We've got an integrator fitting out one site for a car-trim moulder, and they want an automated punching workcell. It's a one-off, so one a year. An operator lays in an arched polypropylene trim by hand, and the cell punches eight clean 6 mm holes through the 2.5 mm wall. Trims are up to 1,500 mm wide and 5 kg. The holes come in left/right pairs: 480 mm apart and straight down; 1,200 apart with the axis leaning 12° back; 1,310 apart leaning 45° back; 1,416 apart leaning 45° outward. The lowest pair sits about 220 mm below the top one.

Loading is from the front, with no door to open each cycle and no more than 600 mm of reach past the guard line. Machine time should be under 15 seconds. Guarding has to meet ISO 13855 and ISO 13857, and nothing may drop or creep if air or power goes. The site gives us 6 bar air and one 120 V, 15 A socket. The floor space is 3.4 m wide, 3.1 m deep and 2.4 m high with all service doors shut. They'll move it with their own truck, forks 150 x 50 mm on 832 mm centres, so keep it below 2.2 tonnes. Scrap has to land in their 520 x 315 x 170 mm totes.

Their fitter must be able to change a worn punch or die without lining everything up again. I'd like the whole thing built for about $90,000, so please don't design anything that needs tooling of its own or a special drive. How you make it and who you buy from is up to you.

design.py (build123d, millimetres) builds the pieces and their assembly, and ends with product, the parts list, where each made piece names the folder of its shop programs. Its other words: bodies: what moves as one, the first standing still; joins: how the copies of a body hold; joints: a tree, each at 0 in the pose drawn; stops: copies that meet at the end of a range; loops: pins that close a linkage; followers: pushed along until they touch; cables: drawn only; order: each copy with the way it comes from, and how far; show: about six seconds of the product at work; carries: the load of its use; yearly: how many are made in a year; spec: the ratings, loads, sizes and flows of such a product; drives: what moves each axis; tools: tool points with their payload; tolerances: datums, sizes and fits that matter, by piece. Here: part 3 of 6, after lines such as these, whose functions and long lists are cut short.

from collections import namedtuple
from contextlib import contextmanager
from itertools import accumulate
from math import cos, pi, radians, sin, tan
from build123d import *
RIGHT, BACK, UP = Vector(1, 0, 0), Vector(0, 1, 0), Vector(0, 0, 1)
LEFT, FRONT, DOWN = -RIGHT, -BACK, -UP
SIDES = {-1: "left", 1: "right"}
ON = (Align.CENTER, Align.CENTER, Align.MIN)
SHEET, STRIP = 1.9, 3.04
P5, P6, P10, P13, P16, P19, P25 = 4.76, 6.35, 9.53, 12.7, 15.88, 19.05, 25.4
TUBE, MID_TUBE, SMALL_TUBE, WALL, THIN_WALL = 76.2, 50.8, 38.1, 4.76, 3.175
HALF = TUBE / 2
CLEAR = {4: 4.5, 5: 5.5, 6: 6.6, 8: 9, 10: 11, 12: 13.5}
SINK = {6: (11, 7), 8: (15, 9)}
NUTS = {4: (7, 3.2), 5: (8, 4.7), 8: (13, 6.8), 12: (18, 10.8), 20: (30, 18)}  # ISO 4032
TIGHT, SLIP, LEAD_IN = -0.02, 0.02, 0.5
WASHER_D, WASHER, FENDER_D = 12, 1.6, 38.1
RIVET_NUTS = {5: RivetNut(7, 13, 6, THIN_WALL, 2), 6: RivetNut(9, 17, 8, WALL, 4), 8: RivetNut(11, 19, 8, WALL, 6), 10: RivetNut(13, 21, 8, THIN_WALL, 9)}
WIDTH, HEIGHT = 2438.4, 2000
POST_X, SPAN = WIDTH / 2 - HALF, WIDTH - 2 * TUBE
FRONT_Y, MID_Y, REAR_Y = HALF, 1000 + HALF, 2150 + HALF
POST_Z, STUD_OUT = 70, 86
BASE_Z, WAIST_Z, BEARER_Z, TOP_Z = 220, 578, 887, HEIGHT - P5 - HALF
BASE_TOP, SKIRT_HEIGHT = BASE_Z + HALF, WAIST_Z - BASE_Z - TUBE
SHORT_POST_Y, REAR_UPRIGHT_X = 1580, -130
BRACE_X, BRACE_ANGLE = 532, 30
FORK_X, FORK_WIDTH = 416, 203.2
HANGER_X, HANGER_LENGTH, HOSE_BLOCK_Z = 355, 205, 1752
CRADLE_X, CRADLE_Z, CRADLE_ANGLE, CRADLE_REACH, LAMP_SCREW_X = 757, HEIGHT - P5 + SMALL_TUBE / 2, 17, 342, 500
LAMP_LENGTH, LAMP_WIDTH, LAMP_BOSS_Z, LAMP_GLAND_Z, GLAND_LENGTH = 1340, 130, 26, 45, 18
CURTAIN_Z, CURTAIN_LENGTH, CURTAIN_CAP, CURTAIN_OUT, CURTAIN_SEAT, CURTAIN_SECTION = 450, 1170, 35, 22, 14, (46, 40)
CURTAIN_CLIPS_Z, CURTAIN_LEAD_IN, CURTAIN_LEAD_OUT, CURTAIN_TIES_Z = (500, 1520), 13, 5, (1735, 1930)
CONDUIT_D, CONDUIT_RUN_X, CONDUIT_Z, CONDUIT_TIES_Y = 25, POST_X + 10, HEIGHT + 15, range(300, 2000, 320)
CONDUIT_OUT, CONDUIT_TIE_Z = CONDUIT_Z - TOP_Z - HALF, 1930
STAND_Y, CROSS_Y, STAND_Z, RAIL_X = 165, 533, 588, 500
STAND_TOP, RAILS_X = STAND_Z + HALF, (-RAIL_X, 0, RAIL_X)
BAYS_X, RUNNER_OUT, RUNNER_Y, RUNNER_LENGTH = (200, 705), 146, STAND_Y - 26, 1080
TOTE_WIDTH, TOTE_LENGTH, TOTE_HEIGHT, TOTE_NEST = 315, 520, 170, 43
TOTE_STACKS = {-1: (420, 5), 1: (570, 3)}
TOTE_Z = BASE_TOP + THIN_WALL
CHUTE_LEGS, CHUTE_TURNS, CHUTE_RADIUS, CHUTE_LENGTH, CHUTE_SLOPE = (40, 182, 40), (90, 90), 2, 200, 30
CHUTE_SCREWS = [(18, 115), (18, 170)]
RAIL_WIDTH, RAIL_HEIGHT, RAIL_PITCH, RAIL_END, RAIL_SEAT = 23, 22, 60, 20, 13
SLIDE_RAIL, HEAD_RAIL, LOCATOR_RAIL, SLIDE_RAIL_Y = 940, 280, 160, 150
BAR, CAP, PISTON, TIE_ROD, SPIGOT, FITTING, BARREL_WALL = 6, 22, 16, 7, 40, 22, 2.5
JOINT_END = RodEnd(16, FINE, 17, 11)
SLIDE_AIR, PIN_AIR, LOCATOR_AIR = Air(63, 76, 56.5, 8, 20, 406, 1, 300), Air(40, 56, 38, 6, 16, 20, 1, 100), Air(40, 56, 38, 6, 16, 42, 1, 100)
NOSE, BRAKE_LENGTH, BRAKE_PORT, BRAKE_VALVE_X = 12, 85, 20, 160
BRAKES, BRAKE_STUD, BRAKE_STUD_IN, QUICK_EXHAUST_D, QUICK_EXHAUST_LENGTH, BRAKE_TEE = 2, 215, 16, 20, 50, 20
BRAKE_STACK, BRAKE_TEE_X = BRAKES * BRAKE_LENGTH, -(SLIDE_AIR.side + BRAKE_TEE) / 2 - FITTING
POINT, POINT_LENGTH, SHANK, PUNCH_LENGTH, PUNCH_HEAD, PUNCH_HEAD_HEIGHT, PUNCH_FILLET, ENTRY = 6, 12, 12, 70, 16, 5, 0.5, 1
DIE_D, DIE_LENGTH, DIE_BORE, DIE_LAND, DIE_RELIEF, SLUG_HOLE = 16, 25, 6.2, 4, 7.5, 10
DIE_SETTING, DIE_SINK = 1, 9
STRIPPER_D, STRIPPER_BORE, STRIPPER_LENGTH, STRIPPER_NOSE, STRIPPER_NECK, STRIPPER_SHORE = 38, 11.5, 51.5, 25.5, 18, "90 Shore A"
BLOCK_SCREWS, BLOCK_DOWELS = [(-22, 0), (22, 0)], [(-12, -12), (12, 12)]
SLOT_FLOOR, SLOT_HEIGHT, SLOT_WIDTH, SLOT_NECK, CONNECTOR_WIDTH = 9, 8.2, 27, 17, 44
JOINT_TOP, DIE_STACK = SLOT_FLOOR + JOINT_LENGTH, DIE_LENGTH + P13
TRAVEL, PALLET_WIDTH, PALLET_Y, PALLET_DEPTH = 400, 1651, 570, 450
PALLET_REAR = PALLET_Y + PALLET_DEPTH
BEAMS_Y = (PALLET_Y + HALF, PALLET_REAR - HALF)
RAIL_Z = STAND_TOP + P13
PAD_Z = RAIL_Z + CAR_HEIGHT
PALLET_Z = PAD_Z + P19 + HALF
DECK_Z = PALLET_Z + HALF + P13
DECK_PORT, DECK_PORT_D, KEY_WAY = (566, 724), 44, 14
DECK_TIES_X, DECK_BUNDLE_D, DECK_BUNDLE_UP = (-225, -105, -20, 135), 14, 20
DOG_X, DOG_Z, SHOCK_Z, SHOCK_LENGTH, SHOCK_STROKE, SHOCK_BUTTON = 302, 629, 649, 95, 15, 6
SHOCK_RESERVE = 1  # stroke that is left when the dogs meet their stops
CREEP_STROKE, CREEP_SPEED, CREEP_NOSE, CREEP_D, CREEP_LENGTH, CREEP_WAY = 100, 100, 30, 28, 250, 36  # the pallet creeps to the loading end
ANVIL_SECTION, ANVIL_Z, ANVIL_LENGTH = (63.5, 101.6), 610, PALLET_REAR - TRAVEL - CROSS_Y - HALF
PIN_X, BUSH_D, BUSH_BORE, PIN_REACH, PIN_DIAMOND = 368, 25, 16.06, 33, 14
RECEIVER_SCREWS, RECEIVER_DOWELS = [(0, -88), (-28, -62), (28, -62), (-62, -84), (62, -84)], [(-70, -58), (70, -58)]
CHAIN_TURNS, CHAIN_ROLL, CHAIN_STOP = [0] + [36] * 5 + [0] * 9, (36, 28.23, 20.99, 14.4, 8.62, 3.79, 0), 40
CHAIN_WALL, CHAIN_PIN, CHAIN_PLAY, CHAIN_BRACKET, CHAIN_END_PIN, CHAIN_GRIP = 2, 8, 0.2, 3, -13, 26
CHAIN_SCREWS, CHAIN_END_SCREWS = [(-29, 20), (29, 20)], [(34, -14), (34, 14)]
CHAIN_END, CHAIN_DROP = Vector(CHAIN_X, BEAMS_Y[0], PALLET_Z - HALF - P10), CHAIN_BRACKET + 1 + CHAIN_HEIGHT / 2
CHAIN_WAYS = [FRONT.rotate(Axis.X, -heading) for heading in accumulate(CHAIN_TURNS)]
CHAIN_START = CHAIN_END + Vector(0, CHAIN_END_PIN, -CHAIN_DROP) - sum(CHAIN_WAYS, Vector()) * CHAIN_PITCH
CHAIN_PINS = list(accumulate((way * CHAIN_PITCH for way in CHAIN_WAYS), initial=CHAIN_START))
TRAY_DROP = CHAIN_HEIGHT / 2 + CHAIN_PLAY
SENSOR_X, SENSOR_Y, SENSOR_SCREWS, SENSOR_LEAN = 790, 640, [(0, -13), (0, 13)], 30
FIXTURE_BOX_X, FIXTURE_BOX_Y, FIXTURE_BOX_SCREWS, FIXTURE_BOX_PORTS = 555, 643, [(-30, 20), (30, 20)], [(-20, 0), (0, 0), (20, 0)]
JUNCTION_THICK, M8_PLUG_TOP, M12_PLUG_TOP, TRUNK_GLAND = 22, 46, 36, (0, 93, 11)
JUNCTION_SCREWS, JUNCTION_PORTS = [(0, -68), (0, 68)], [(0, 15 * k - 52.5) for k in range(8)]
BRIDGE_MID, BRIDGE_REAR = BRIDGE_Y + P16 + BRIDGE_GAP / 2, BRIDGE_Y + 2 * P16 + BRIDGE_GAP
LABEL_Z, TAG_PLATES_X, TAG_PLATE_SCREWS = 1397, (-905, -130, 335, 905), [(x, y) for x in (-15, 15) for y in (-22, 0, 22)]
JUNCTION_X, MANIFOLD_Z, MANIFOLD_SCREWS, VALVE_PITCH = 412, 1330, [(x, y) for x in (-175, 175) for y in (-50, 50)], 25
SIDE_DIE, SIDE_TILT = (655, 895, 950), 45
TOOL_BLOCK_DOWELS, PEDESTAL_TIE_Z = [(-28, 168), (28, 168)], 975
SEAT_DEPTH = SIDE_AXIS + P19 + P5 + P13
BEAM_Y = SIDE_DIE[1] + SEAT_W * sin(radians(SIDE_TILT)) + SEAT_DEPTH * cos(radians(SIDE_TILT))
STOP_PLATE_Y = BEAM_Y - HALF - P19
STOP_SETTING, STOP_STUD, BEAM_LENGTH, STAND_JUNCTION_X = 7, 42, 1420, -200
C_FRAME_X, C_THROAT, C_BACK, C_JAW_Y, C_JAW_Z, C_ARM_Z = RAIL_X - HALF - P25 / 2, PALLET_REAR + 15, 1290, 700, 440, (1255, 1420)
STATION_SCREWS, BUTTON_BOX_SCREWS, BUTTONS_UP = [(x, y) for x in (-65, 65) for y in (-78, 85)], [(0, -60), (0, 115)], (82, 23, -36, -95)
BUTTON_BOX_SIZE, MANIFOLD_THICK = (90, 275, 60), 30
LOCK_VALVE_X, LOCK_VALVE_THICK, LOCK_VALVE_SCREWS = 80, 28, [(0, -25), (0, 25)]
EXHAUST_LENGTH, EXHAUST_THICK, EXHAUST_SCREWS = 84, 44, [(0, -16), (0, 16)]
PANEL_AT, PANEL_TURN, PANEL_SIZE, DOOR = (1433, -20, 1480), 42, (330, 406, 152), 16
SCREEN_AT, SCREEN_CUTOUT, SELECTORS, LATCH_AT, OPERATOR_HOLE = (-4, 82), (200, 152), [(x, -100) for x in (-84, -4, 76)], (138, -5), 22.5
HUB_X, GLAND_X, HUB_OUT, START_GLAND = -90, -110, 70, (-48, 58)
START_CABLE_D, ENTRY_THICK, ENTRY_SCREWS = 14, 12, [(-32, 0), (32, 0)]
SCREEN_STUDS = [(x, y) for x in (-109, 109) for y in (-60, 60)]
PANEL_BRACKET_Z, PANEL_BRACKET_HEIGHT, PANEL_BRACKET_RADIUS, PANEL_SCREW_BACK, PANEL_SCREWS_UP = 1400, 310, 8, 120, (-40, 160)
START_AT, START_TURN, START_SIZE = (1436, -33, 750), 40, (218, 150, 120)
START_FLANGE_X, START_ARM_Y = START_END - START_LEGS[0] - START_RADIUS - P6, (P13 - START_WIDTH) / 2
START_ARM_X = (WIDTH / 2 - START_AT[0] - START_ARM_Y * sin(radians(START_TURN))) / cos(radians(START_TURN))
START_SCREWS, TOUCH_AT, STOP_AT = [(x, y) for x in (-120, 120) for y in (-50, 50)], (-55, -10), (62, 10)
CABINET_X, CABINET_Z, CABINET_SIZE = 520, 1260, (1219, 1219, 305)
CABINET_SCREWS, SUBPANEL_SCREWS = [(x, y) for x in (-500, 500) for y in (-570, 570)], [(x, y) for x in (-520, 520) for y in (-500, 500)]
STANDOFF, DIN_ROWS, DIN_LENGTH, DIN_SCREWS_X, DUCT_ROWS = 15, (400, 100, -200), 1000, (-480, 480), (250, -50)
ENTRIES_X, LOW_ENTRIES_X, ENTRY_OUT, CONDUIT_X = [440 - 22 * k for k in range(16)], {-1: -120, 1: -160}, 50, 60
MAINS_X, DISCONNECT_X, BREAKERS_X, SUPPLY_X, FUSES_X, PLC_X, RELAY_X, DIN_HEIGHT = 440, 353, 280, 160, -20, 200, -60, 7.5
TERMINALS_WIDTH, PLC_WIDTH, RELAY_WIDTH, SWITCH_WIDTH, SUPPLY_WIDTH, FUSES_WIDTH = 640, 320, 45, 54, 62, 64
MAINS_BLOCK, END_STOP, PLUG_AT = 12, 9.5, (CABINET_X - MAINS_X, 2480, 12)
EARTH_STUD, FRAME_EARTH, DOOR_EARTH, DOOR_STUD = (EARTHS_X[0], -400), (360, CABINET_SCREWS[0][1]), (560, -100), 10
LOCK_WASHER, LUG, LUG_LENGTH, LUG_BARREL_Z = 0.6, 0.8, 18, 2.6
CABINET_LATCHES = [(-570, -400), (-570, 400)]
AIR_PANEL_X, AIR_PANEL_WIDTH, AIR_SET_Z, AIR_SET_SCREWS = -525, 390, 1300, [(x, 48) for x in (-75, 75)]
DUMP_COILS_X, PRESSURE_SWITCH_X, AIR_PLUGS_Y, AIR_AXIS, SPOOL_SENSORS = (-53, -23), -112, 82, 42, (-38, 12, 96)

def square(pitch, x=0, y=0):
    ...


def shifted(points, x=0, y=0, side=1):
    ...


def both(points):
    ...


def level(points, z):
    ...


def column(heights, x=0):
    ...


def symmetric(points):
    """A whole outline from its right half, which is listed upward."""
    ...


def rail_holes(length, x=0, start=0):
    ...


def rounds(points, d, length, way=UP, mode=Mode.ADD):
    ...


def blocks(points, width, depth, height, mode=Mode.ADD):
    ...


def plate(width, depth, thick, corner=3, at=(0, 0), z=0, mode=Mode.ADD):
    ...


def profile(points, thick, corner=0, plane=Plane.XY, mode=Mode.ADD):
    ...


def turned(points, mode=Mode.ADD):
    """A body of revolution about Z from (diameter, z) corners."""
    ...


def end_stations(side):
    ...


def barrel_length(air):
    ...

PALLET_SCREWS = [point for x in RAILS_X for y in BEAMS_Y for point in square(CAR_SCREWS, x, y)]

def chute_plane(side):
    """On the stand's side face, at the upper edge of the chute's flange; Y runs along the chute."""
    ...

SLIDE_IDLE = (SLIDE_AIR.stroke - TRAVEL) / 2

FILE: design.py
def make_tote():
    with BuildPart() as part:
        for wall, mode in ((0, Mode.ADD), (2.5, Mode.SUBTRACT)):
            for z, inset in ((wall, 27), (TOTE_HEIGHT, 10)):
                with BuildSketch(Plane.XY.offset(z)):
                    RectangleRounded(TOTE_WIDTH - 2 * (inset + wall), TOTE_LENGTH - 2 * (inset + wall), 20 - wall)
            loft(mode=mode)
            if not wall:
                plate(TOTE_WIDTH, TOTE_LENGTH, 8, 26, z=TOTE_HEIGHT - 8)
                blocks([(side * 115, 0, TOTE_HEIGHT - TOTE_NEST) for side in SIDES], 5, TOTE_LENGTH - 4, TOTE_NEST - 4)  # nesting stops
    return part.part


STACK_Y, STACK_TOP = TOTE_STACKS[-1][0], TOTE_Z + TOTE_HEIGHT + (TOTE_STACKS[-1][1] - 1) * TOTE_NEST


def make_shipping_strap():
    with BuildPart() as part:
        near, far, low = STACK_Y - TOTE_LENGTH / 2, STACK_Y + TOTE_LENGTH / 2, BASE_Z - HALF
        loop = [(STAND_Y - HALF, low), (STAND_Y + HALF, low), (far - 26, TOTE_Z - 1), (far, TOTE_Z + TOTE_HEIGHT - 9), (far, STACK_TOP), (near, STACK_TOP), (STAND_Y - HALF, BASE_TOP)]
        with BuildSketch(Plane.YZ):
            Polygon(*loop, align=None)
            offset(amount=0.8)
            Polygon(*loop, align=None, mode=Mode.SUBTRACT)
        extrude(amount=9.5, both=True)
    return part.part


# ---------------------------------------------------------------- Bought: air and electrics

def shell(width, height, depth, wall=SHEET, corner=6):
    """A box with its floor on z = 0, open at the top."""
    plate(width, height, depth, corner)
    plate(width - 2 * wall, height - 2 * wall, depth, corner - wall, z=wall, mode=Mode.SUBTRACT)


def lid(width, height, holes=(), wall=SHEET, corner=6):
    """A lid with its face on z = 0, and holes for 22 mm operators."""
    plate(width, height, DOOR, corner, z=-DOOR)
    plate(width - 2 * wall, height - 2 * wall, DOOR - wall, corner - wall, z=-DOOR, mode=Mode.SUBTRACT)
    if holes:
        rounds(level(holes, 0), OPERATOR_HOLE, wall, DOWN, Mode.SUBTRACT)


def lid_screws(width, height):
    """The slotted heads of a lid's four captive screws."""
    corners = both([(width / 2 - 10, side * (height / 2 - 10)) for side in SIDES])
    rounds(level(corners, 0), 8, 2.5)
    blocks(level(corners, 1.2), 8, 1.2, 2, Mode.SUBTRACT)


def operator(bezel=30):
    """Bezel, barrel and contact block of a 22 mm operator (IEC 60947-5-1)."""
    rounds([(0, 0, 0)], bezel, 8)
    rounds([(0, 0, 0)], 22, 16, DOWN)
    blocks([(0, 0, -40)], 14, 14, 24)


def make_light_curtain_sender():
    with BuildPart() as part:
        plate(*CURTAIN_SECTION, CURTAIN_LENGTH, 8)
        blocks([(CURTAIN_SECTION[0] / 2, 0, 15)], 2, 18, CURTAIN_LENGTH - 30, Mode.SUBTRACT)
    return part.part


def make_light_curtain_receiver():
    return make_light_curtain_sender()


def make_curtain_bracket():
    with BuildPart() as part:
        depth, mouth = 2 * CURTAIN_OUT, [(0, -CURTAIN_OUT, CURTAIN_CAP / 2)]
        plate(depth, depth, CURTAIN_CAP, 12)
        plate(50, depth, 14, 10, z=-8)
        plate(*CURTAIN_SECTION, 8, 8, z=-8, mode=Mode.SUBTRACT)
        rounds(mouth, CLEAR[6], depth, BACK, Mode.SUBTRACT)
        rounds(mouth, SINK[6][0], depth - CURTAIN_SEAT, BACK, Mode.SUBTRACT)
        rounds([(side * CURTAIN_LEAD_IN, 0, 0) for side in SIDES], 8, CURTAIN_CAP, mode=Mode.SUBTRACT)
    return part.part


def make_curtain_clip():
    with BuildPart() as part:
        plate(18, 2 * CURTAIN_OUT, 76, at=(27, 0))
        plate(*CURTAIN_SECTION, 76, 8, mode=Mode.SUBTRACT)
    return part.part


def tie_mount(pad, d, height):
    """An adhesive pad, and its tie round a line that runs along Y."""
    plate(pad, pad, 1.2, 2)
    blocks([(0, 0, 0)], pad / 2, 8, height - d / 4)
    rounds([(0, -2.4, height)], d + 2.6, 4.8, BACK)
    rounds([(0, -pad / 2, height)], d + 0.2, pad, BACK, Mode.SUBTRACT)


def make_bundle_tie():
    with BuildPart() as part:
        loop = [(-HALF, -HALF), (HALF, -HALF), (HALF, HALF), (28, HALF + 17), (-43, HALF + 17), (-43, HALF + 4)]
        with BuildSketch(Plane.XZ):
            Polygon(*loop, align=None)
            offset(amount=1.3)
            Polygon(*loop, align=None, mode=Mode.SUBTRACT)
        extrude(amount=3.8, both=True)
    return part.part


def make_deck_grommet():
    with BuildPart() as part:
        bore, rim = DECK_PORT_D - 6, DECK_PORT_D + 6
        turned([(bore, -2), (rim, -2), (rim, 0), (DECK_PORT_D, 0), (DECK_PORT_D, P13), (rim, P13), (rim, P13 + 2), (bore, P13 + 2)])
    return part.part


def make_lead_tie():
    with BuildPart() as part:
        tie_mount(19, 6, CURTAIN_LEAD_OUT)
    return part.part


def make_conduit_tie():
    with BuildPart() as part:
        tie_mount(28, CONDUIT_D, CONDUIT_OUT)
    return part.part


def make_deck_tie():
    with BuildPart() as part:
        tie_mount(19, DECK_BUNDLE_D, DECK_BUNDLE_UP)
    return part.part


def entry_holes(face, d, depth):
    """For a line of that size and the two screws of its entry frame."""
    rounds([face.origin], d, depth, -face.z_dir, Mode.SUBTRACT)
    rounds([face.from_local_coords(point) for point in ENTRY_SCREWS], CLEAR[4], depth, -face.z_dir, Mode.SUBTRACT)


def make_conduit_entry():
    with BuildPart() as part:
        plate(84, 48, ENTRY_THICK, 6)
        entry_holes(Plane.XY.offset(ENTRY_THICK), CONDUIT_D, ENTRY_THICK)
    return part.part


def make_cable_entry():
    with BuildPart() as part:
        plate(80, 36, ENTRY_THICK, 6)
        entry_holes(Plane.XY.offset(ENTRY_THICK), START_CABLE_D, ENTRY_THICK)
    return part.part


PANEL_ENTRIES = {"Conduit entry": Plane((HUB_X, PANEL_SIZE[1] / 2, HUB_OUT), RIGHT, BACK), "Cable entry": Plane((GLAND_X, -PANEL_SIZE[1] / 2, HUB_OUT), RIGHT, FRONT)}
START_ENTRY = Plane((-START_SIZE[0] / 2, *START_GLAND), UP, LEFT)


def make_lamp_housing():
    with BuildPart() as part:
        plate(LAMP_LENGTH, LAMP_WIDTH, 72, 25)
        fillet(part.edges().group_by(Axis.Z)[-1], 18)
        for x in (-630, -380, 0, 380, 630):
            plate(56, LAMP_WIDTH - 24, 24, 12, at=(x, 0), z=56)
        plate(LAMP_LENGTH - 6, LAMP_WIDTH - 6, 50, 22, mode=Mode.SUBTRACT)
        blocks([(x, -LAMP_WIDTH / 2 - 2, -8) for x in (-600, 0, 600)], 24, 4, 50)  # lens latches
        rounds([(LAMP_LENGTH / 2, 0, LAMP_GLAND_Z)], 16, GLAND_LENGTH, RIGHT)
        bosses = [(side * LAMP_SCREW_X, LAMP_WIDTH / 2, LAMP_BOSS_Z) for side in SIDES]
        rounds(bosses, 18, 20, FRONT)
        rounds(bosses, 6, 16, FRONT, Mode.SUBTRACT)
        blocks([(0, side * 22, 40) for side in SIDES], LAMP_LENGTH - 140, 20, 10)  # LED strips
    return part.part


def make_lamp_lens():
    with BuildPart() as part:
        for wall, mode in ((0, Mode.ADD), (2.5, Mode.SUBTRACT)):
            for z, inset in ((0, 0), (wall - 42, 20)):
                with BuildSketch(Plane.XY.offset(z)):
                    RectangleRounded(LAMP_LENGTH - 2 * (inset + wall), LAMP_WIDTH - 2 * (inset + wall), 25 - wall)
            loft(mode=mode)
    return part.part


def make_panel_enclosure():
    with BuildPart() as part:
        width, height, depth = PANEL_SIZE
        shell(width, height, depth - DOOR)
        for face, d in zip(PANEL_ENTRIES.values(), (CONDUIT_D, START_CABLE_D)):
            entry_holes(face, d + 3, SHEET)
        rounds([(-width / 2, up, depth - PANEL_SCREW_BACK) for up in PANEL_SCREWS_UP], CLEAR[8], SHEET, RIGHT, Mode.SUBTRACT)
    return part.part


def make_panel_door():
    with BuildPart() as part:
        lid(*PANEL_SIZE[:2], SELECTORS + [LATCH_AT])
        plate(*SCREEN_CUTOUT, SHEET, 0, SCREEN_AT, -SHEET, Mode.SUBTRACT)
        rounds(level(shifted(SCREEN_STUDS, *SCREEN_AT), 0), CLEAR[4], SHEET, DOWN, Mode.SUBTRACT)
    return part.part


def make_touchscreen():
    with BuildPart() as part:
        plate(232, 178, 10, 12)
        plate(152, 114, 2, 2, z=8, mode=Mode.SUBTRACT)
        plate(SCREEN_CUTOUT[0] - 1, SCREEN_CUTOUT[1] - 1, 50, 2, z=-50)
        rounds(level(SCREEN_STUDS, 0), 4, 10, DOWN)
    return part.part


def make_selector_switch():
    with BuildPart() as part:
        operator()
        blocks([(0, 0, 8)], 9, 28, 16)
    return part.part


def make_legend_plate():
    with BuildPart() as part:
        plate(52, 56, 1, 3, at=(0, 6))
        Hole(OPERATOR_HOLE / 2)
    return part.part


def make_stop_legend():
    with BuildPart() as part:
        Cylinder(32, 1, align=ON)
        Hole(OPERATOR_HOLE / 2)
    return part.part


def make_push_button():
    with BuildPart() as part:
        operator()
        rounds([(0, 0, 8)], 23, 4)
    return part.part


def make_emergency_stop():
    with BuildPart() as part:
        operator()
        turned([(0, 8), (20, 8), (20, 20), (40, 22), (40, 30), (28, 35), (0, 36)])
    return part.part


def make_touch_button():
    with BuildPart() as part:
        operator(56)
        blocks([(side * 19, 0, 8) for side in SIDES], 14, 36, 28)
        blocks([(0, 0, 8)], 40, 36, 10)
    return part.part


def make_touch_guard():
    with BuildPart() as part:
        with BuildSketch(Plane.XZ) as hood:
            Polygon(*symmetric([(52, 0), (44, 88)]), align=None)
            fillet(hood.vertices().group_by(Axis.Y)[-1], 34)
            offset(amount=-4, mode=Mode.SUBTRACT)
        extrude(amount=36, both=True)
        rounds([(0, 0, 0)], OPERATOR_HOLE, 4, mode=Mode.SUBTRACT)
    return part.part


def make_door_latch():
    with BuildPart() as part:
        rounds([(0, 0, 0)], 28, 6)
        rounds([(0, 0, 0)], 22, 18, DOWN)
        blocks([(0, 0, 3)], 2, 18, 3, Mode.SUBTRACT)
    return part.part


def make_operator_nut():
    with BuildPart() as part:
        with BuildSketch():
            RegularPolygon(15, 8)
            Circle(11, mode=Mode.SUBTRACT)
        extrude(amount=6)
    return part.part


def make_start_box():
    with BuildPart() as part:
        width, depth, height = START_SIZE
        shell(width, depth, height - DOOR)
        plate(width + 44, depth - 24, SHEET, 6)
        rounds(level(START_SCREWS, 0), 7, SHEET, mode=Mode.SUBTRACT)
        entry_holes(START_ENTRY, START_CABLE_D + 3, SHEET)
    return part.part


def make_start_box_lid():
    with BuildPart() as part:
        lid(*START_SIZE[:2], [TOUCH_AT, STOP_AT])
        lid_screws(*START_SIZE[:2])
    return part.part


def make_button_box():
    with BuildPart() as part:
        shell(*BUTTON_BOX_SIZE)
        rounds(level(BUTTON_BOX_SCREWS, 0), CLEAR[5], SHEET, mode=Mode.SUBTRACT)
        rounds([(0, BUTTON_BOX_SIZE[1] / 2, 22)], 24, 18, BACK)
        rounds([(0, 130, 22)], 10, 30, BACK, Mode.SUBTRACT)
    return part.part


def make_button_box_lid():
    with BuildPart() as part:
        lid(*BUTTON_BOX_SIZE[:2], column(BUTTONS_UP))
        lid_screws(*BUTTON_BOX_SIZE[:2])
    return part.part


def make_cabinet():
    with BuildPart() as part:
        width, height, depth = CABINET_SIZE
        shell(width, height, depth - DOOR)
        rounds(level(CABINET_SCREWS, 0), CLEAR[10], SHEET, mode=Mode.SUBTRACT)
        rounds(level([FRAME_EARTH], 0), CLEAR[5], SHEET, mode=Mode.SUBTRACT)
        rounds(level(SUBPANEL_SCREWS, 0), 20, STANDOFF)
        rounds(level(SUBPANEL_SCREWS, STANDOFF), 8, 12, DOWN, Mode.SUBTRACT)
        for way, places, gland, bore in ((BACK, ENTRIES_X, 19, 9), (BACK, [CONDUIT_X], 44, 27), (FRONT, [MAINS_X], 26, 12), (FRONT, LOW_ENTRIES_X.values(), 19, 9)):
            rounds([Vector(x, 0, ENTRY_OUT) + way * height / 2 for x in places], gland, 18, way)
            rounds([Vector(x, 0, ENTRY_OUT) + way * (height / 2 - SHEET) for x in places], bore, 22, way, Mode.SUBTRACT)
    return part.part


def make_cabinet_door():
    with BuildPart() as part:
        lid(*CABINET_SIZE[:2], CABINET_LATCHES)
        rounds([(*DOOR_EARTH, -SHEET)], 5, DOOR_STUD, DOWN)
        rounds([(DISCONNECT_X, DIN_ROWS[2], 0)], 64, 10)  # disconnect handle
        blocks([(DISCONNECT_X, DIN_ROWS[2], 10)], 16, 70, 22)
        rounds([(CABINET_SIZE[0] / 2 + 4, y - 40, -8) for y in (-450, 0, 450)], 12, 80, BACK)  # hinges
    return part.part


def make_din_rail():
    with BuildPart() as part:
        hat = [(13.5, 0), (13.5, DIN_HEIGHT - 1), (17.5, DIN_HEIGHT - 1), (17.5, DIN_HEIGHT), (12.5, DIN_HEIGHT), (12.5, 1)]  # EN 60715, 35 x 7.5
        profile(symmetric(hat), DIN_LENGTH, plane=Plane.YZ.offset(-DIN_LENGTH / 2))
        rounds([(x, 0, 0) for x in DIN_SCREWS_X], CLEAR[5], 1, mode=Mode.SUBTRACT)
    return part.part


def make_wire_duct():
    with BuildPart() as part:
        blocks([(0, 0, 0)], DIN_LENGTH, 60, 60)
        blocks([(0, 0, 2)], DIN_LENGTH, 56, 60, Mode.SUBTRACT)
        blocks([(x, 0, 12) for x in range(-480, 481, 20)], 10, 60, 60, Mode.SUBTRACT)
        rounds([(x, 0, 0) for x in DIN_SCREWS_X], CLEAR[5], 2, mode=Mode.SUBTRACT)
    return part.part


def din_unit(width, height, depth, modules=1):
    """A housing with terminal shoulders, whose foot clips over a 35 mm rail."""
    blocks([(0, 0, -4)], width, height, 0.7 * depth + 4)
    blocks([((k + 0.5) * width / modules - width / 2, 0, 0) for k in range(modules)], width / modules - 1, 0.55 * height, depth)
    blocks([(0, 0, -4)], width, 31, 4, Mode.SUBTRACT)
    blocks([(0, 0, -1)], width, 35, 1, Mode.SUBTRACT)


def make_terminal_strip():
    with BuildPart() as part:
        din_unit(TERMINALS_WIDTH, 60, 48, 80)
    return part.part


def make_mains_terminals():
    with BuildPart() as part:
        din_unit(5 * MAINS_BLOCK, 60, 48, 5)
    return part.part


def make_end_stop():
    with BuildPart() as part:
        din_unit(END_STOP, 50, 28)
    return part.part


def make_mains_plug():
    with BuildPart() as part:
        rounds([(0, 0, 0)], 2 * PLUG_AT[2], 45, BACK)  # NEMA 5-15P
        blocks([(side * 6.35, 53, 1.6) for side in SIDES], 1.5, 16, 6.35)
        rounds([(0, 45, -7.1)], 4.75, 19, BACK)
    return part.part


def make_plc():
    with BuildPart() as part:
        din_unit(PLC_WIDTH, 100, 90, 6)
    return part.part


def make_safety_relay():
    with BuildPart() as part:
        din_unit(RELAY_WIDTH, 100, 115, 2)
    return part.part


def make_power_supply():
    with BuildPart() as part:
        din_unit(SUPPLY_WIDTH, 124, 118)
    return part.part


def make_circuit_breakers():
    with BuildPart() as part:
        din_unit(SWITCH_WIDTH, 86, 72, 3)
    return part.part


def make_branch_fuses():
    with BuildPart() as part:
        din_unit(FUSES_WIDTH, 72, 60, 8)
    return part.part


def make_disconnect_switch():
    with BuildPart() as part:
        din_unit(SWITCH_WIDTH, 80, 70)
        blocks([(0, 0, 70)], 6, 6, CABINET_SIZE[2] - SHEET - STANDOFF - STRIP - DIN_HEIGHT - 70)
    return part.part


def make_air_service_unit():
    with BuildPart() as part:
        blocks([(x, 0, 8) for x in (-112, -38, 38, 112)], 68, 64, 68)
        blocks([(x, 12, 0) for x, _ in AIR_SET_SCREWS], 22, 96, 8)
        rounds([(-165, 0, AIR_AXIS)], 26, 330, RIGHT)
        rounds([(38, -32, AIR_AXIS)], 54, 120, FRONT)  # filter bowl
        rounds([(38, 32, AIR_AXIS), (112, 32, AIR_AXIS)], 44, 50, BACK)  # regulator and lock-out knobs
        rounds([(38, 0, 76)], 50, 22)  # gauge
        blocks([(x, AIR_PLUGS_Y - 25, 24) for x in (*DUMP_COILS_X, PRESSURE_SWITCH_X)], 26, 50, 36)  # a coil for each dump spool, and the pressure switch
        rounds([SPOOL_SENSORS], 14, 20, DOWN)  # plug of the two spool sensors
        rounds([(-38, -32, AIR_AXIS)], 28, 70, FRONT)  # silencer
        rounds(level(AIR_SET_SCREWS, 0), CLEAR[6], 8, mode=Mode.SUBTRACT)
    return part.part


VALVES_X, VALVE_PORTS_Y, VALVE_PORT_Z, INLET_X = [VALVE_PITCH * (k - 5.5) for k in range(12)], (-58, -36), 42, 170
TWIN_PITCH, TWIN_HEIGHT, TAKE_OFF, BRAKE_TAKE_OFF = 12, 14, (40, 82, 15), (-80, -82, 15)


def make_valve_manifold():
    with BuildPart() as part:
        plate(380, 144, MANIFOLD_THICK, 4)
        blocks([(x, 24, MANIFOLD_THICK) for x in VALVES_X], VALVE_PITCH - 2, 92, 42)
        rounds(level([(x, y) for x in VALVES_X for y in VALVE_PORTS_Y] + both([(INLET_X, 0)]), 0), 17, VALVE_PORT_Z)
        blocks([(-VALVES_X[6], y, VALVE_PORT_Z) for y in VALVE_PORTS_Y], 2 * TWIN_PITCH, TWIN_PITCH, TWIN_HEIGHT)  # Y fittings for the pair of shot pins
        rounds(level(both([TAKE_OFF[:2]]), TAKE_OFF[2]), 12, 12, FRONT)  # air for the rod lock valves
        rounds([BRAKE_TAKE_OFF], 12, 12, BACK)
        rounds([(-240, y, MANIFOLD_THICK / 2) for y in (-28, 28)], 22, 480, RIGHT)  # exhaust silencers
        rounds(level(MANIFOLD_SCREWS, 0), CLEAR[6], MANIFOLD_THICK, mode=Mode.SUBTRACT)
    return part.part


def make_rod_lock_valve():
    with BuildPart() as part:
        plate(32, 76, LOCK_VALVE_THICK)
        blocks([(0, 55, 2)], 24, 34, 24)
        rounds(level(LOCK_VALVE_SCREWS, 0), CLEAR[4], LOCK_VALVE_THICK, mode=Mode.SUBTRACT)
    return part.part


def make_exhaust_block():
    with BuildPart() as part:
        plate(EXHAUST_LENGTH, 54, EXHAUST_THICK, 5)
        rounds(level(EXHAUST_SCREWS, 0), CLEAR[5], EXHAUST_THICK, mode=Mode.SUBTRACT)
    return part.part


def make_junction_block():
    with BuildPart() as part:
        plate(32, 150, JUNCTION_THICK, 5)
        rounds(level(JUNCTION_PORTS, 0), 11, M8_PLUG_TOP)  # keyed plugs
        rounds([TRUNK_GLAND], 14, GLAND_LENGTH, FRONT)
        rounds(level(JUNCTION_SCREWS, 0), CLEAR[4], JUNCTION_THICK, mode=Mode.SUBTRACT)
    return part.part


def make_fixture_junction_box():
    with BuildPart() as part:
        profile([(-55, 0), (55, 0), (55, 48), (36, 48), (30, JUNCTION_THICK), (-55, JUNCTION_THICK)], 84, 3, Plane.YZ.offset(-42))
        rounds(level(FIXTURE_BOX_PORTS, 0), 14, M12_PLUG_TOP)  # keyed plugs
        rounds(level(FIXTURE_BOX_SCREWS, 0), CLEAR[4], JUNCTION_THICK, mode=Mode.SUBTRACT)
    return part.part


def make_part_sensor():
    with BuildPart() as part:
        plate(50, 40, 54, 4)
        lens, beam = Vector(-26, 0, 52), UP.rotate(Axis.Y, -SENSOR_LEAN)  # it leans inward, and meets the seated trim 30 mm inside its end
        rounds([lens], 16, 20, -beam)
        rounds([lens], 13, 1, -beam, Mode.SUBTRACT)
        rounds(level(SENSOR_SCREWS, 0), CLEAR[4], 54, mode=Mode.SUBTRACT)
        rounds(level(SENSOR_SCREWS, 10), 8, 44, mode=Mode.SUBTRACT)
    return part.part


def make_warning_label():
    with BuildPart() as part:
        plate(142, 74, 1.5)
    return part.part


# ---------------------------------------------------------------- Bought: fasteners

def socket(across, z, depth):
    with BuildSketch(Plane.XY.offset(z)) as hexagon:
        RegularPolygon(across / 2, 6, major_radius=False)
    extrude(hexagon.sketch, -depth, mode=Mode.SUBTRACT)


def make_cap_screw(size, length):
    with BuildPart() as part:
        head, key = {4: (7, 3), 5: (8.5, 4), 6: (10, 5), 8: (13, 6), 10: (16, 8), 12: (18, 10)}[size]  # ISO 4762
        turned([(0, -length), (size, -length), (size, 0), (head, 0), (head, size), (0, size)])
        socket(key, size, size / 2)
    return part.part


def make_hex_screw():
    with BuildPart() as part:
        with BuildSketch():
            RegularPolygon(8, 6, major_radius=False)  # ISO 4017 M10x30
        extrude(amount=6.4)
        rounds([(0, 0, 0)], 10, 30, DOWN)
    return part.part


def make_button_screw():
    with BuildPart() as part:
        turned([(0, -10), (5, -10), (5, 0), (9.5, 0), (9.5, 0.5), (7.5, 1.8), (4, 2.75), (0, 2.75)])  # ISO 7380 M5x10
        socket(3, 2.75, 1.6)
    return part.part


def make_nut(size):
    with BuildPart() as part:
        across, height = NUTS[size]
        with BuildSketch():
            RegularPolygon(across / 2, 6, major_radius=False)
            Circle(size / 2, mode=Mode.SUBTRACT)
        extrude(amount=height)
    return part.part


def make_rivet_nut(size):
    with BuildPart() as part:
        hole, length, plain, grip, _ = RIVET_NUTS[size]  # as set, with its bulge behind the wall
        turned([(size, -length), (hole, -length), (hole, -grip - 2), (hole + 3, -grip - 1), (hole + 3, -grip), (hole, -grip), (hole, -LEAD_IN), (hole + 2 * LEAD_IN, 0),
                (size + 1, 0), (size + 1, -plain), (size, -plain)])
    return part.part


def make_washer():
    with BuildPart() as part:
        Cylinder(WASHER_D / 2, WASHER, align=ON)  # ISO 7089 M6
        Hole(3.2)
    return part.part


def make_fender_washer():
    with BuildPart() as part:
        Cylinder(FENDER_D / 2, WASHER, align=ON)  # spans a cell of the mesh
        Hole(CLEAR[6] / 2)
    return part.part


def make_lock_nut():
    with BuildPart() as part:
        with BuildSketch():
            RegularPolygon(5, 6, major_radius=False)  # ISO 7040 M6
        extrude(amount=5.2)
        Cylinder(4.5, 7, align=ON)
        Hole(3)
    return part.part


def make_lock_washer():
    with BuildPart() as part:
        Cylinder(5, LOCK_WASHER, align=ON)  # DIN 6798 A M5
        Hole(2.65)
        with PolarLocations(5, 12):
            Box(2, 0.8, LOCK_WASHER, align=ON, mode=Mode.SUBTRACT)
    return part.part


def make_earth_lug():
    with BuildPart() as part:
        plate(10, 16, LUG, 4.5, at=(0, 3))
        rounds([(0, LUG_LENGTH, LUG_BARREL_Z)], 5, 10, FRONT)
        Hole(2.65)
    return part.part


def make_shock_nut():
    with BuildPart() as part:
        with BuildSketch():
            RegularPolygon(15, 6, major_radius=False)  # ISO 4035 M20 x 1.5
            Circle(10, mode=Mode.SUBTRACT)
        extrude(amount=10)
    return part.part


def make_jam_nut():
    with BuildPart() as part:
        with BuildSketch():
            RegularPolygon(12, 6, major_radius=False)  # ISO 4035 M16 x 1.5
            Circle(JOINT_END.size / 2, mode=Mode.SUBTRACT)
        extrude(amount=8)
    return part.part


def make_dowel(size, length):
    with BuildPart() as part:
        Cylinder(size / 2, length, align=ON)
        chamfer(part.edges().filter_by(GeomType.CIRCLE), size / 10)
    return part.part


def make_stud(size, length):
    with BuildPart() as part:
        rounds([(0, 0, 0)], size, length, DOWN)
    return part.part


# ---------------------------------------------------------------- Places, joins and order of assembly

PLACES, BODIES, JOINS, ORDER = {}, {"frame": []}, [], []
JOINTS, DRIVES, STOPS, FOLLOWERS, FASTENERS, CYLINDERS = [], [], [], [], {}, {}
BENCH, CARRYING, AISLE = [ORDER], ["frame"], FRONT * 1300


def at(origin, z=UP, x=None):
    return Plane(origin, x_dir=x or (DOWN if abs(z.X) == 1 else RIGHT), z_dir=z)


def upright(origin, facing):
    return Plane(origin, x_dir=UP.cross(facing), z_dir=facing)


def lying(side, x, y, z, thick):
    """A flat piece of the right side, turned over for the left."""
    return at((side * x, y, z + thick * (side < 0)), UP * side, RIGHT * side)


def standing(side, x, y, z, thick):
    return upright((side * x, y + thick * (side > 0), z), FRONT * side)


def on(plane, x=0, y=0, z=0):
    return Plane(plane.from_local_coords((x, y, z)), plane.x_dir, plane.z_dir)


def place(piece, plane, **joins):
    PLACES.setdefault(piece, []).append(plane.location)
    copy = f"{piece}-{len(PLACES[piece])}"
    BODIES.setdefault(CARRYING[-1], []).append(copy)
    for how, others in joins.items():
        JOINS.extend([copy, other, how] for other in ([others] if isinstance(others, str) else others))
    return copy


def step(copies, way, travel=100):
    BENCH[-1].append({"put": copies, "path": way} if isinstance(way, list) else {"put": copies, "from": way, "travel": travel})
    return copies


def put(piece, plane, way=None, travel=100, **joins):
    return step([place(piece, plane, **joins)], way or plane.z_dir, travel)[0]


@contextmanager
def group(name, way, travel=100):
    """What is built on the bench, and then goes in as one."""
    BENCH.append([])
    yield
    steps = BENCH.pop()
    BENCH[-1].append({"group": name, "steps": steps})
    step(["@" + name], way, travel)


@contextmanager
def body(name):
    CARRYING.append(name)
    yield
    CARRYING.pop()


def fasten(piece, standard, plane, points, z, way, travel, via=(), **joins):
    FASTENERS[piece] = {"bought": standard, "finish": "blackened steel"}
    out = plane.z_dir * way
    return step([place(piece, Plane(on(plane, x, y, z).origin, plane.x_dir, out), **joins) for x, y in points], [out * travel, *via])


def screws(size, length, plane, points, z, way=1, via=()):
    return fasten(f"Screw M{size}x{length}", f"ISO4762 M{size}x{length}", plane, points, z, way, length + 5, via)


def rivet_nuts(size, plane, points, z, wall):
    step([place(f"Rivet nut M{size}", on(plane, x, y, z), stake=wall) for x, y in points], plane.z_dir, 30)


def washers(plane, points, z):
    fasten("Washer", "ISO7089 M6", plane, points, z, 1, 40)


def screws_on_washers(length, plane, points, z):
    washers(plane, points, z)
    screws(6, length, plane, points, z + WASHER)


def nuts(size, plane, points, z, way=1, travel=30, via=()):
    return fasten(f"Nut M{size}", f"ISO4032 M{size}", plane, points, z, way, travel, via)


def dowels(size, length, plane, points, z, tight_in, way=1, via=()):
    """Where a weldment or a setting is pinned, the holes are drilled and reamed through both pieces together, once these are aligned and screwed tight."""
    return fasten(f"Dowel {size}x{length}", f"ISO2338 {size}x{length}", plane, points, z, way, length + 15, via, press=tight_in)


def fit_rail(piece, length, plane):
    put(piece, plane, travel=40)
    screws(6, 25, plane, rail_holes(length), RAIL_SEAT, via=[plane.z_dir * 30])


def fit_cylinder(kind, air, axis, plane, case_on, rod_on, hand=1, out=0, way=None, travel=100, brakes=(), coupling=None, spare=0):
    """A cylinder with its rod and two reed switches, and the driven slide that they make; an outside stop cuts the spare off its stroke."""
    with body(rod_on):
        rod = place(f"{kind} piston rod", plane.offset(-out))
    with body(case_on):
        case = place(f"{kind} cylinder", plane)
        switches = [on(plane, hand * air.pattern / 2, air.pattern / 2, z) for z in (CAP + PISTON / 2, CAP + PISTON / 2 + air.stroke)]
        with group(f"{axis} cylinder", way or plane.z_dir, travel):
            step([case, rod], plane.z_dir)
            step([place("Reed switch", switch, clamp=case) for switch in switches], plane.y_dir, 30)
            for brake in brakes:
                put(*brake, -plane.z_dir, 240)
            if coupling:
                with body(rod_on):
                    fit_joint(coupling)
    ports = [on(plane, 0, air.side / 2 + FITTING, z).origin for z in (CAP / 2, barrel_length(air) - CAP / 2)]
    CYLINDERS[axis] = (ports, [on(switch, y=12).origin for switch in switches], plane.y_dir)
    rod_moves, stroke = rod_on == axis, air.stroke - 2 * out - spare
    force = round(BAR / 10 * pi / 4 * (air.stages * air.bore ** 2 - (air.stages - 1) * air.rod ** 2))
    JOINTS.append({"name": axis, "type": "slide", "on": case_on if rod_moves else rod_on, "moves": axis, "at": plane.origin,
                   "axis": -plane.z_dir if rod_moves else plane.z_dir, "range": [0, stroke]})
    DRIVES.append({"joint": axis, "by": [case, rod] if rod_moves else [rod, case], "rated": force, "peak": force, "speed": air.speed, "brake": bool(brakes)})
    if not out:
        STOPS.extend({"joint": axis, "at": end, "between": [rod, case]} for end in ((0,) if spare else (0, stroke)))
    return case


def fit_punch(face, ram):
    """Punch, retainer and stripper on a ram's end; the face's Z points up the tool."""
    with group(f"punch set {len(PLACES.get('Punch', [])) + 1}", -face.z_dir, 30):
        retainer = put("Punch retainer", face.offset(-P19))
        punch = put("Punch", face.offset(-PUNCH_LENGTH), press=retainer)
    dowels(6, 20, face, BLOCK_DOWELS, 9, ram, -1)
    screws(6, 20, face, BLOCK_SCREWS, SINK[6][1] - P19, -1)
    put("Stripper", face.offset(-P19 - STRIPPER_LENGTH), -face.z_dir, 55, press=punch)


def fit_die(die, seat):
    """The holder shifts 1 mm each way. With the stripper off, it is centred on the lowered punch by a 0.1 mm foil, and clamped;
    with the punch raised, it is screwed tight, and holder and seat are drilled and reamed together. On its dowels it goes back to the same place after sharpening."""
    foot = die.offset(-DIE_LENGTH)
    holder = put("Die holder", foot, travel=30)
    screws_on_washers(20, foot, BLOCK_SCREWS, P19 - DIE_SINK)
    put("Die button", foot, travel=30, press=holder)
    dowels(6, 20, foot, BLOCK_DOWELS, -10, seat)


def fit_joint(face):
    """Screwed 2 mm up or down the extended rod to set the depth, and locked by its jam nut."""
    put("Jam nut", face.offset(JOINT_TOP), -face.z_dir, 30)
    put("Floating joint", face.offset(SLOT_FLOOR), -face.z_dir, 30)


def fit_connector(face, via=()):
    put("Connecting block", face, via or face.z_dir)
    screws(6, 35, face, BLOCK_SCREWS, P25, via=via)


def button_screws(plane, points, z):
    fasten("Button screw", "ISO7380 M5x10", plane, points, z, 1, 20)
    FASTENERS["Button screw"]["finish"] = "#e8e6da paint"


def fit_tag_plate(plane):
    put("Tag plate", plane)
    button_screws(plane, TAG_PLATE_SCREWS, STRIP)


def fit_entry(piece, box, face):
    wall = Plane(box.location * face.location)
    put(piece, wall, travel=30)
    screws(4, 20, wall, ENTRY_SCREWS, ENTRY_THICK)
    nuts(4, wall, ENTRY_SCREWS, -SHEET, -1)


def fit_operator(piece, face, point, under=None, thick=0):
    seat = on(face, *point)
    if under:
        put(under, seat)
    put(piece, seat.offset(thick), [face.z_dir * 40.5, face.y_dir * -100] if piece == "Touch button" else None)
    put("Operator nut", seat.offset(-SHEET - 6), -face.z_dir, 42)

def fit_earth_lug(face):
    """The washer's teeth bite through the coat."""
    put("Lock washer", face)
    put("Earth lug", face.offset(LOCK_WASHER))


def head_planes(name, side):
    """The tool's frame (Y away from its base), and the frame of the base (Y up the tool)."""
    die = end_stations(side)[name]
    normal = RIGHT * side if name == "Inner" else -die.x_dir
    return Plane(die.origin, normal.cross(die.z_dir), die.z_dir), Plane(die.origin, die.z_dir.cross(normal), normal)


def weld_frame():
    """MIG fillets, with the skirts and aprons stitched on; the whole is stress-relieved, its pads are milled and drilled in one setting, and it is painted."""
    posts, rails, pads = {}, {}, {}
    for side, hand in SIDES.items():
        x, out = side * POST_X, RIGHT * side
        with group(f"{hand} side frame", out):
            for y, kind in ((FRONT_Y, f"{hand.title()} front post"), (MID_Y, "Post" if side > 0 else "Door post"), (REAR_Y, "Post" if side > 0 else "Corner post")):
                before = [copy for (s, end, _), copy in rails.items() if (s, end) == (side, y)]
                posts[side, y] = post = put(kind, at((x, y, POST_Z), x=out if kind == "Post" else RIGHT), out, weld=before)
                put("Tube cap", at((x, y, HEIGHT - P5)), weld=post)
                put("Foot plate", at((x, y, POST_Z - P19), x=out), DOWN, 30, weld=post)
                if y != REAR_Y:
                    kind, end, heights = ("Front bay rail", MID_Y, (BASE_Z, WAIST_Z, BEARER_Z, TOP_Z)) if y == FRONT_Y else ("Rear bay rail", REAR_Y, (BASE_Z, WAIST_Z, TOP_Z))
                    for z in heights:
                        rails[side, end, z] = put(kind, at((x, y + HALF, z), BACK), out, weld=post)
            put("Short post", at((x, SHORT_POST_Y, BASE_TOP)), out, weld=[rails[side, REAR_Y, z] for z in (BASE_Z, WAIST_Z)])
            put("Side skirt", upright((x + side * 20, (FRONT_Y + MID_Y) / 2, (WAIST_Z + BEARER_Z) / 2), out), weld=[rails[side, MID_Y, z] for z in (WAIST_Z, BEARER_Z)])
            for kind, y, end in (("Front bay apron", FRONT_Y, MID_Y), ("Rear bay apron", MID_Y, REAR_Y)):
                put(kind, upright((x + side * HALF, (y + end) / 2, 0), out), weld=[rails[side, end, z] for z in (BASE_Z, WAIST_Z)])
            pads["bridge", side] = put("Bridge pad", at((x, BRIDGE_MID, BEARER_Z + HALF), x=out), weld=rails[side, MID_Y, BEARER_Z])
        ends = {(STAND_Y, BASE_Z): rails[side, MID_Y, BASE_Z], (BEAM_Y, BASE_Z): rails[side, REAR_Y, BASE_Z], (MID_Y, TOP_Z): posts[side, MID_Y],
                **{(REAR_Y, z): posts[side, REAR_Y] for z in (BASE_Z, WAIST_Z, TOP_Z)}}
        if side < 0:
            cross = {(y, z): put("Cross rail" if z == BASE_Z else "Header" if y == MID_Y else "Rear cross rail", at((-SPAN / 2, y, z), RIGHT), weld=end) for (y, z), end in ends.items()}
        else:
            JOINS.extend([cross[key], end, "weld"] for key, end in ends.items())
    pads.update({("top rail", end): rails[1, end, TOP_Z] for end in (MID_Y, REAR_Y)})
    pads.update({("waist rail", side): rails[side, REAR_Y, WAIST_Z] for side in SIDES})
    header, sills = cross[MID_Y, TOP_Z], [cross[y, BASE_Z] for y in (STAND_Y, BEAM_Y, REAR_Y)]
    rear = put("Rear upright", at((REAR_UPRIGHT_X, REAR_Y, WAIST_Z + HALF)), BACK, weld=[cross[REAR_Y, z] for z in (WAIST_Z, TOP_Z)])
    pads["spine"] = put("Rear bay rail", at((0, MID_Y + HALF, TOP_Z), BACK), UP, weld=[header, cross[REAR_Y, TOP_Z]])  # carries the cables overhead
    put("Rear skirt", upright((0, REAR_Y + 20, (BASE_Z + WAIST_Z) / 2), BACK), weld=[cross[REAR_Y, z] for z in (BASE_Z, WAIST_Z)])
    for _, up in CABINET_SCREWS[:2]:
        pads["cabinet", up] = put("Cabinet rail", at((REAR_UPRIGHT_X + HALF, REAR_Y + HALF - MID_TUBE / 2, CABINET_Z + up), RIGHT), BACK, weld=[rear, posts[1, REAR_Y]])

    for side in SIDES:
        lean = radians(BRACE_ANGLE)
        put("Fork tube", at((side * FORK_X, STAND_Y - HALF, BASE_Z - TUBE), BACK), DOWN, 60, weld=sills)
        put("Brace", at((side * BRACE_X, MID_Y, TOP_Z - HALF), Vector(side * sin(lean), 0, -cos(lean)), Vector(side * cos(lean), 0, sin(lean))), BACK, weld=[header, posts[side, MID_Y]])
        pads["hanger", side] = put("Hose hanger", at((side * HANGER_X, MID_Y, TOP_Z - HALF - HANGER_LENGTH)), DOWN, weld=header)
        for bay in BAYS_X:
            put("Tote runner", at((side * bay - RUNNER_OUT, RUNNER_Y + RUNNER_LENGTH, BASE_TOP), FRONT), UP, weld=sills[:2])
            put("Tote runner", at((side * bay + RUNNER_OUT, RUNNER_Y, BASE_TOP), BACK, LEFT), UP, weld=sills[:2])

    legs = [[put("Stand leg", at((x, y, BASE_TOP)), [UP * 400, AISLE], weld=sill) for x in RAILS_X] for y, sill in zip((STAND_Y, BEAM_Y), sills)]
    beams = [put("Stand front beam", at((P5 - RAIL_X - HALF, STAND_Y, STAND_Z), RIGHT), UP, weld=legs[0])]
    with group("rear beam", [UP * 200, AISLE]):
        beams.append(put("Stand rear beam", at((-BEAM_LENGTH / 2, BEAM_Y, STAND_Z), RIGHT), UP, weld=legs[1]))
        c_frames = {side: put("C-frame", upright((side * C_FRAME_X - P25 / 2, BEAM_Y, STAND_Z), RIGHT), RIGHT * side, 300, weld=beams[1]) for side in SIDES}
    bearers = {x: put("Stand side bearer" if x else "Stand centre bearer", at((x, STAND_Y + HALF, STAND_Z), BACK), UP, weld=beams) for x in RAILS_X}
    for x, bearer in bearers.items():
        put("Rail pad", at((x, SLIDE_RAIL_Y, STAND_TOP)), weld=bearer)
    put("Stop plate", upright((0, STOP_PLATE_Y + P19, PALLET_Z), FRONT), UP, weld=beams[1])
    for side in SIDES:
        out = RIGHT * side
        put("Tube cap", at((side * (RAIL_X + HALF - P5), STAND_Y, STAND_Z), out), weld=beams[0])
        put("Tube cap", at((side * BEAM_LENGTH / 2, BEAM_Y, STAND_Z), out), weld=beams[1])
        tie = put("Stand cross tube", at((side * HALF, CROSS_Y, STAND_Z), out), DOWN, weld=[bearers[0], bearers[side * RAIL_X]])
        pads["receiver", side] = put("Receiver pad", at((side * PIN_X, BEAMS_Y[0], STAND_TOP)), weld=tie)
        put("Stop anvil", at((side * DOG_X, CROSS_Y + HALF, ANVIL_Z), BACK), weld=tie)
        JOINS.append([c_frames[side], bearers[side * RAIL_X], "weld"])
        put("C-frame flange", C_FLANGES[side].offset(P5), FRONT, weld=c_frames[side])
        pedestal = put("Pedestal", at((side * SIDE_DIE[0], BEAM_Y, STAND_TOP), x=FRONT), weld=beams[1])
        put("Pedestal tie", at((side * (RAIL_X - HALF), BEAM_Y, PEDESTAL_TIE_Z), out), BACK, weld=[c_frames[side], pedestal])
        pads["side", side] = put("Pedestal seat", head_planes("Side", side)[1].offset(-SEAT_DEPTH), weld=pedestal)
    put("Chain tray", at(CHAIN_START).offset(-TRAY_DROP - P6), RIGHT, weld=bearers[RAIL_X])
    arm = put("Start box arm", at(on(START, START_ARM_X, START_ARM_Y, -HALF).origin, START.x_dir, START.y_dir), weld=posts[1, FRONT_Y])
    put("Start box plate", START_FLANGE.offset(-P10), weld=arm)

    for side, y in posts:
        foot = at((side * (POST_X + STUD_OUT), y, 0), x=RIGHT * side)
        put("Levelling foot", foot, DOWN, 130)
        nuts(20, foot, [(0, 0)], POST_Z, travel=110)
    return {**pads, "header": header, ("post", REAR_UPRIGHT_X, REAR_Y): rear, **{("post", side * POST_X, y): post for (side, y), post in posts.items()},
            **{("rear rail", z): cross[REAR_Y, z] for z in (WAIST_Z, TOP_Z)}, **{("bearer", side): bearers[side * RAIL_X] for side in SIDES}}


def hang_chain():
    """The links are clipped together one by one, from the anchor on the tray to the bracket under the pallet."""
    for before, name, pin, way, turn in zip(["frame", *CHAIN_LINKS], CHAIN_LINKS, CHAIN_PINS, CHAIN_WAYS, CHAIN_TURNS):
        with body(name):
            ORDER.append({"put": [place("Chain link", at(pin, RIGHT.cross(way)))], "in_place": "opened"})
        JOINTS.append({"name": name, "type": "hinge", "on": before, "moves": name, "at": pin, "axis": LEFT, "range": [-turn, CHAIN_STOP - turn], "limp": True})


def build_slide(pads):
    """With the pallet home and the pins up, each receiver is tightened by spanner and dowelled; then the stop posts are screwed out to touch the dogs, and locked."""
    for x in RAILS_X:
        fit_rail("Slide rail", SLIDE_RAIL, at((x, SLIDE_RAIL_Y, RAIL_Z)))
    for side, hand in SIDES.items():
        pin = at((side * PIN_X, BEAMS_Y[0], RAIL_Z))
        put("Pin bush", pin, press=put("Pin receiver", lying(side, PIN_X, BEAMS_Y[0], RAIL_Z, P19), UP))
        fasten("Hex screw", "ISO4017 M10x30", pin, RECEIVER_SCREWS, P19, 1, 35)
        FASTENERS["Hex screw"]["finish"] = "zinc steel"
        dowels(8, 30, pin, RECEIVER_DOWELS, -12, pads["receiver", side])
        fit_cylinder("Shot pin", PIN_AIR, f"{hand} shot pin", at(pin.origin, DOWN, LEFT), "frame", f"{hand} shot pin", side, way=[DOWN * 170, AISLE])
        screws(6, 35, pin, square(PIN_AIR.pattern), P19, via=[UP * 30, AISLE])
        put("Stop post", at((side * DOG_X, PALLET_REAR + P19, PALLET_Z), BACK, UP), FRONT, 50)
        nuts(12, SLIDE_MOUNT, [(-side * DOG_X, 0)], 0)
        holes = [(x, CHUTE_LENGTH - y if side > 0 else y) for x, y in CHUTE_SCREWS]
        rivet_nuts(6, chute_plane(side), holes, 0, pads["bearer", side])
        put("Slug chute", chute_plane(side))
        screws(6, 16, chute_plane(side), holes, SHEET)
    put("Chain anchor", at(CHAIN_START, x=LEFT))
    screws(5, 10, at(CHAIN_START), CHAIN_SCREWS, CHAIN_BRACKET - TRAY_DROP)
    put("Junction block", STAND_JUNCTION)
    screws(4, 30, STAND_JUNCTION, JUNCTION_SCREWS, JUNCTION_THICK)

    brakes = [("Slide brake", SLIDE_MOUNT.offset(k * BRAKE_LENGTH)) for k in reversed(range(BRAKES))]
    fit_cylinder("Slide", SLIDE_AIR, "slide", SLIDE_MOUNT.offset(BRAKE_STACK), "frame", "slide", out=SLIDE_IDLE, way=[BACK * 260, LEFT * 1500], brakes=brakes)
    fasten(f"Stud M8x{BRAKE_STUD}", f"ROD M8x{BRAKE_STUD}", SLIDE_MOUNT, square(SLIDE_AIR.pattern), BRAKE_STACK + BRAKE_STUD_IN - BRAKE_STUD, -1, BRAKE_STUD)
    nuts(8, SLIDE_MOUNT, square(SLIDE_AIR.pattern), -P19, -1)
    put("Rod lock valve", BRAKE_VALVE)
    screws(4, 35, BRAKE_VALVE, LOCK_VALVE_SCREWS, LOCK_VALVE_THICK)
    coupling = at((0, PALLET_REAR + P19, PALLET_Z), BACK)
    with body("slide"):
        fit_joint(coupling)
        for y in reversed(BEAMS_Y):
            step([place("Carriage", at((x, y, RAIL_Z))) for x in RAILS_X], FRONT, y)
        with group("pallet", [UP * 3, FRONT * CREEP_LENGTH, UP * 70, AISLE]):
            front = put("Pallet beam", at((P5 - PALLET_WIDTH / 2, BEAMS_Y[0], PALLET_Z), RIGHT))
            ends = [side * (PALLET_WIDTH / 2 - P5 - HALF) for side in SIDES]
            ties = [put("Pallet cross tube", at((x, PALLET_Y + TUBE, PALLET_Z), BACK), weld=front) for x in (*RAILS_X, *ends)]
            rear = put("Pallet beam", at((P5 - PALLET_WIDTH / 2, BEAMS_Y[1], PALLET_Z), RIGHT), BACK, weld=ties)
            for beam, y in zip((front, rear), BEAMS_Y):
                step([place("Carriage pad" if x else "Master pad", at((x, y, PAD_Z)), weld=beam) for x in RAILS_X], DOWN)
                for side in SIDES:
                    put("Pallet cap", at((side * (PALLET_WIDTH / 2 - P5), y, PALLET_Z), RIGHT * side), weld=beam)
            put("Coupling pad", coupling.offset(-P19), weld=rear)
            put("Chain pad", at(CHAIN_END), DOWN, weld=front)
            for side in SIDES:
                put("Stop dog", upright((side * DOG_X, PALLET_REAR, DOG_Z), BACK), weld=rear)
                put("Rod anchor", at((side * PIN_X, PALLET_Y - MID_TUBE / 2, PALLET_Z + HALF)), FRONT, weld=front)
                put("Bush pad", at((side * PIN_X, BEAMS_Y[0], PAD_Z)), DOWN, weld=front)
            put("Pallet deck", at((0, PALLET_Y, DECK_Z - P13)), weld=[front, rear, *ties])
            put("Chain bracket", at(CHAIN_END), DOWN)
            screws(5, 10, at(CHAIN_END), CHAIN_END_SCREWS, -CHAIN_BRACKET, -1)
            for k, side in enumerate(SIDES, 1):
                put("Pin bush", at((side * PIN_X, BEAMS_Y[0], PAD_Z)), DOWN, press=f"Bush pad-{k}")
                STOPS.append({"joint": "slide", "at": 0, "between": [f"Stop dog-{k}", f"Stop post-{k}"]})
                STOPS.append({"joint": "slide", "at": TRAVEL, "between": [f"Stop dog-{k}", f"Stop anvil-{k}"]})
            for name, side, y, out, anvil in (("loading damper", -1, PALLET_REAR, CREEP_STROKE, "Stop anvil-1"), ("working damper", 1, STOP_PLATE_Y, SHOCK_RESERVE, "Stop plate-1")):
                nose = at((side * DOG_X, y - side * (SHOCK_BUTTON + SHOCK_RESERVE), SHOCK_Z), BACK * side)
                case, rod, travel = ("Speed control", "Speed control plunger", CREEP_STROKE) if side < 0 else ("Shock absorber", "Shock plunger", SHOCK_STROKE)
                with body(name):
                    plunger = place(rod, nose.offset(out))
                with group(name, BACK, out + 50):
                    step([place(case, nose), plunger], BACK)
                    put("Shock nut", at((side * DOG_X, PALLET_REAR + P19, SHOCK_Z), BACK), nose.z_dir, out + 100)
                JOINTS.append({"name": name, "type": "slide", "on": "slide", "moves": name, "at": nose.origin, "axis": nose.z_dir, "range": [-out, travel - out]})
                FOLLOWERS.append({"joint": name, "between": [plunger, anvil], "toward": 1})
        screws(6, 25, at((0, 0, PAD_Z)), PALLET_SCREWS, P19, via=[UP * 100, AISLE])
        fit_connector(coupling, [UP * 120, AISLE])
        put("Deck grommet", at((*DECK_PORT, DECK_Z - P13)), travel=30)
    hang_chain()
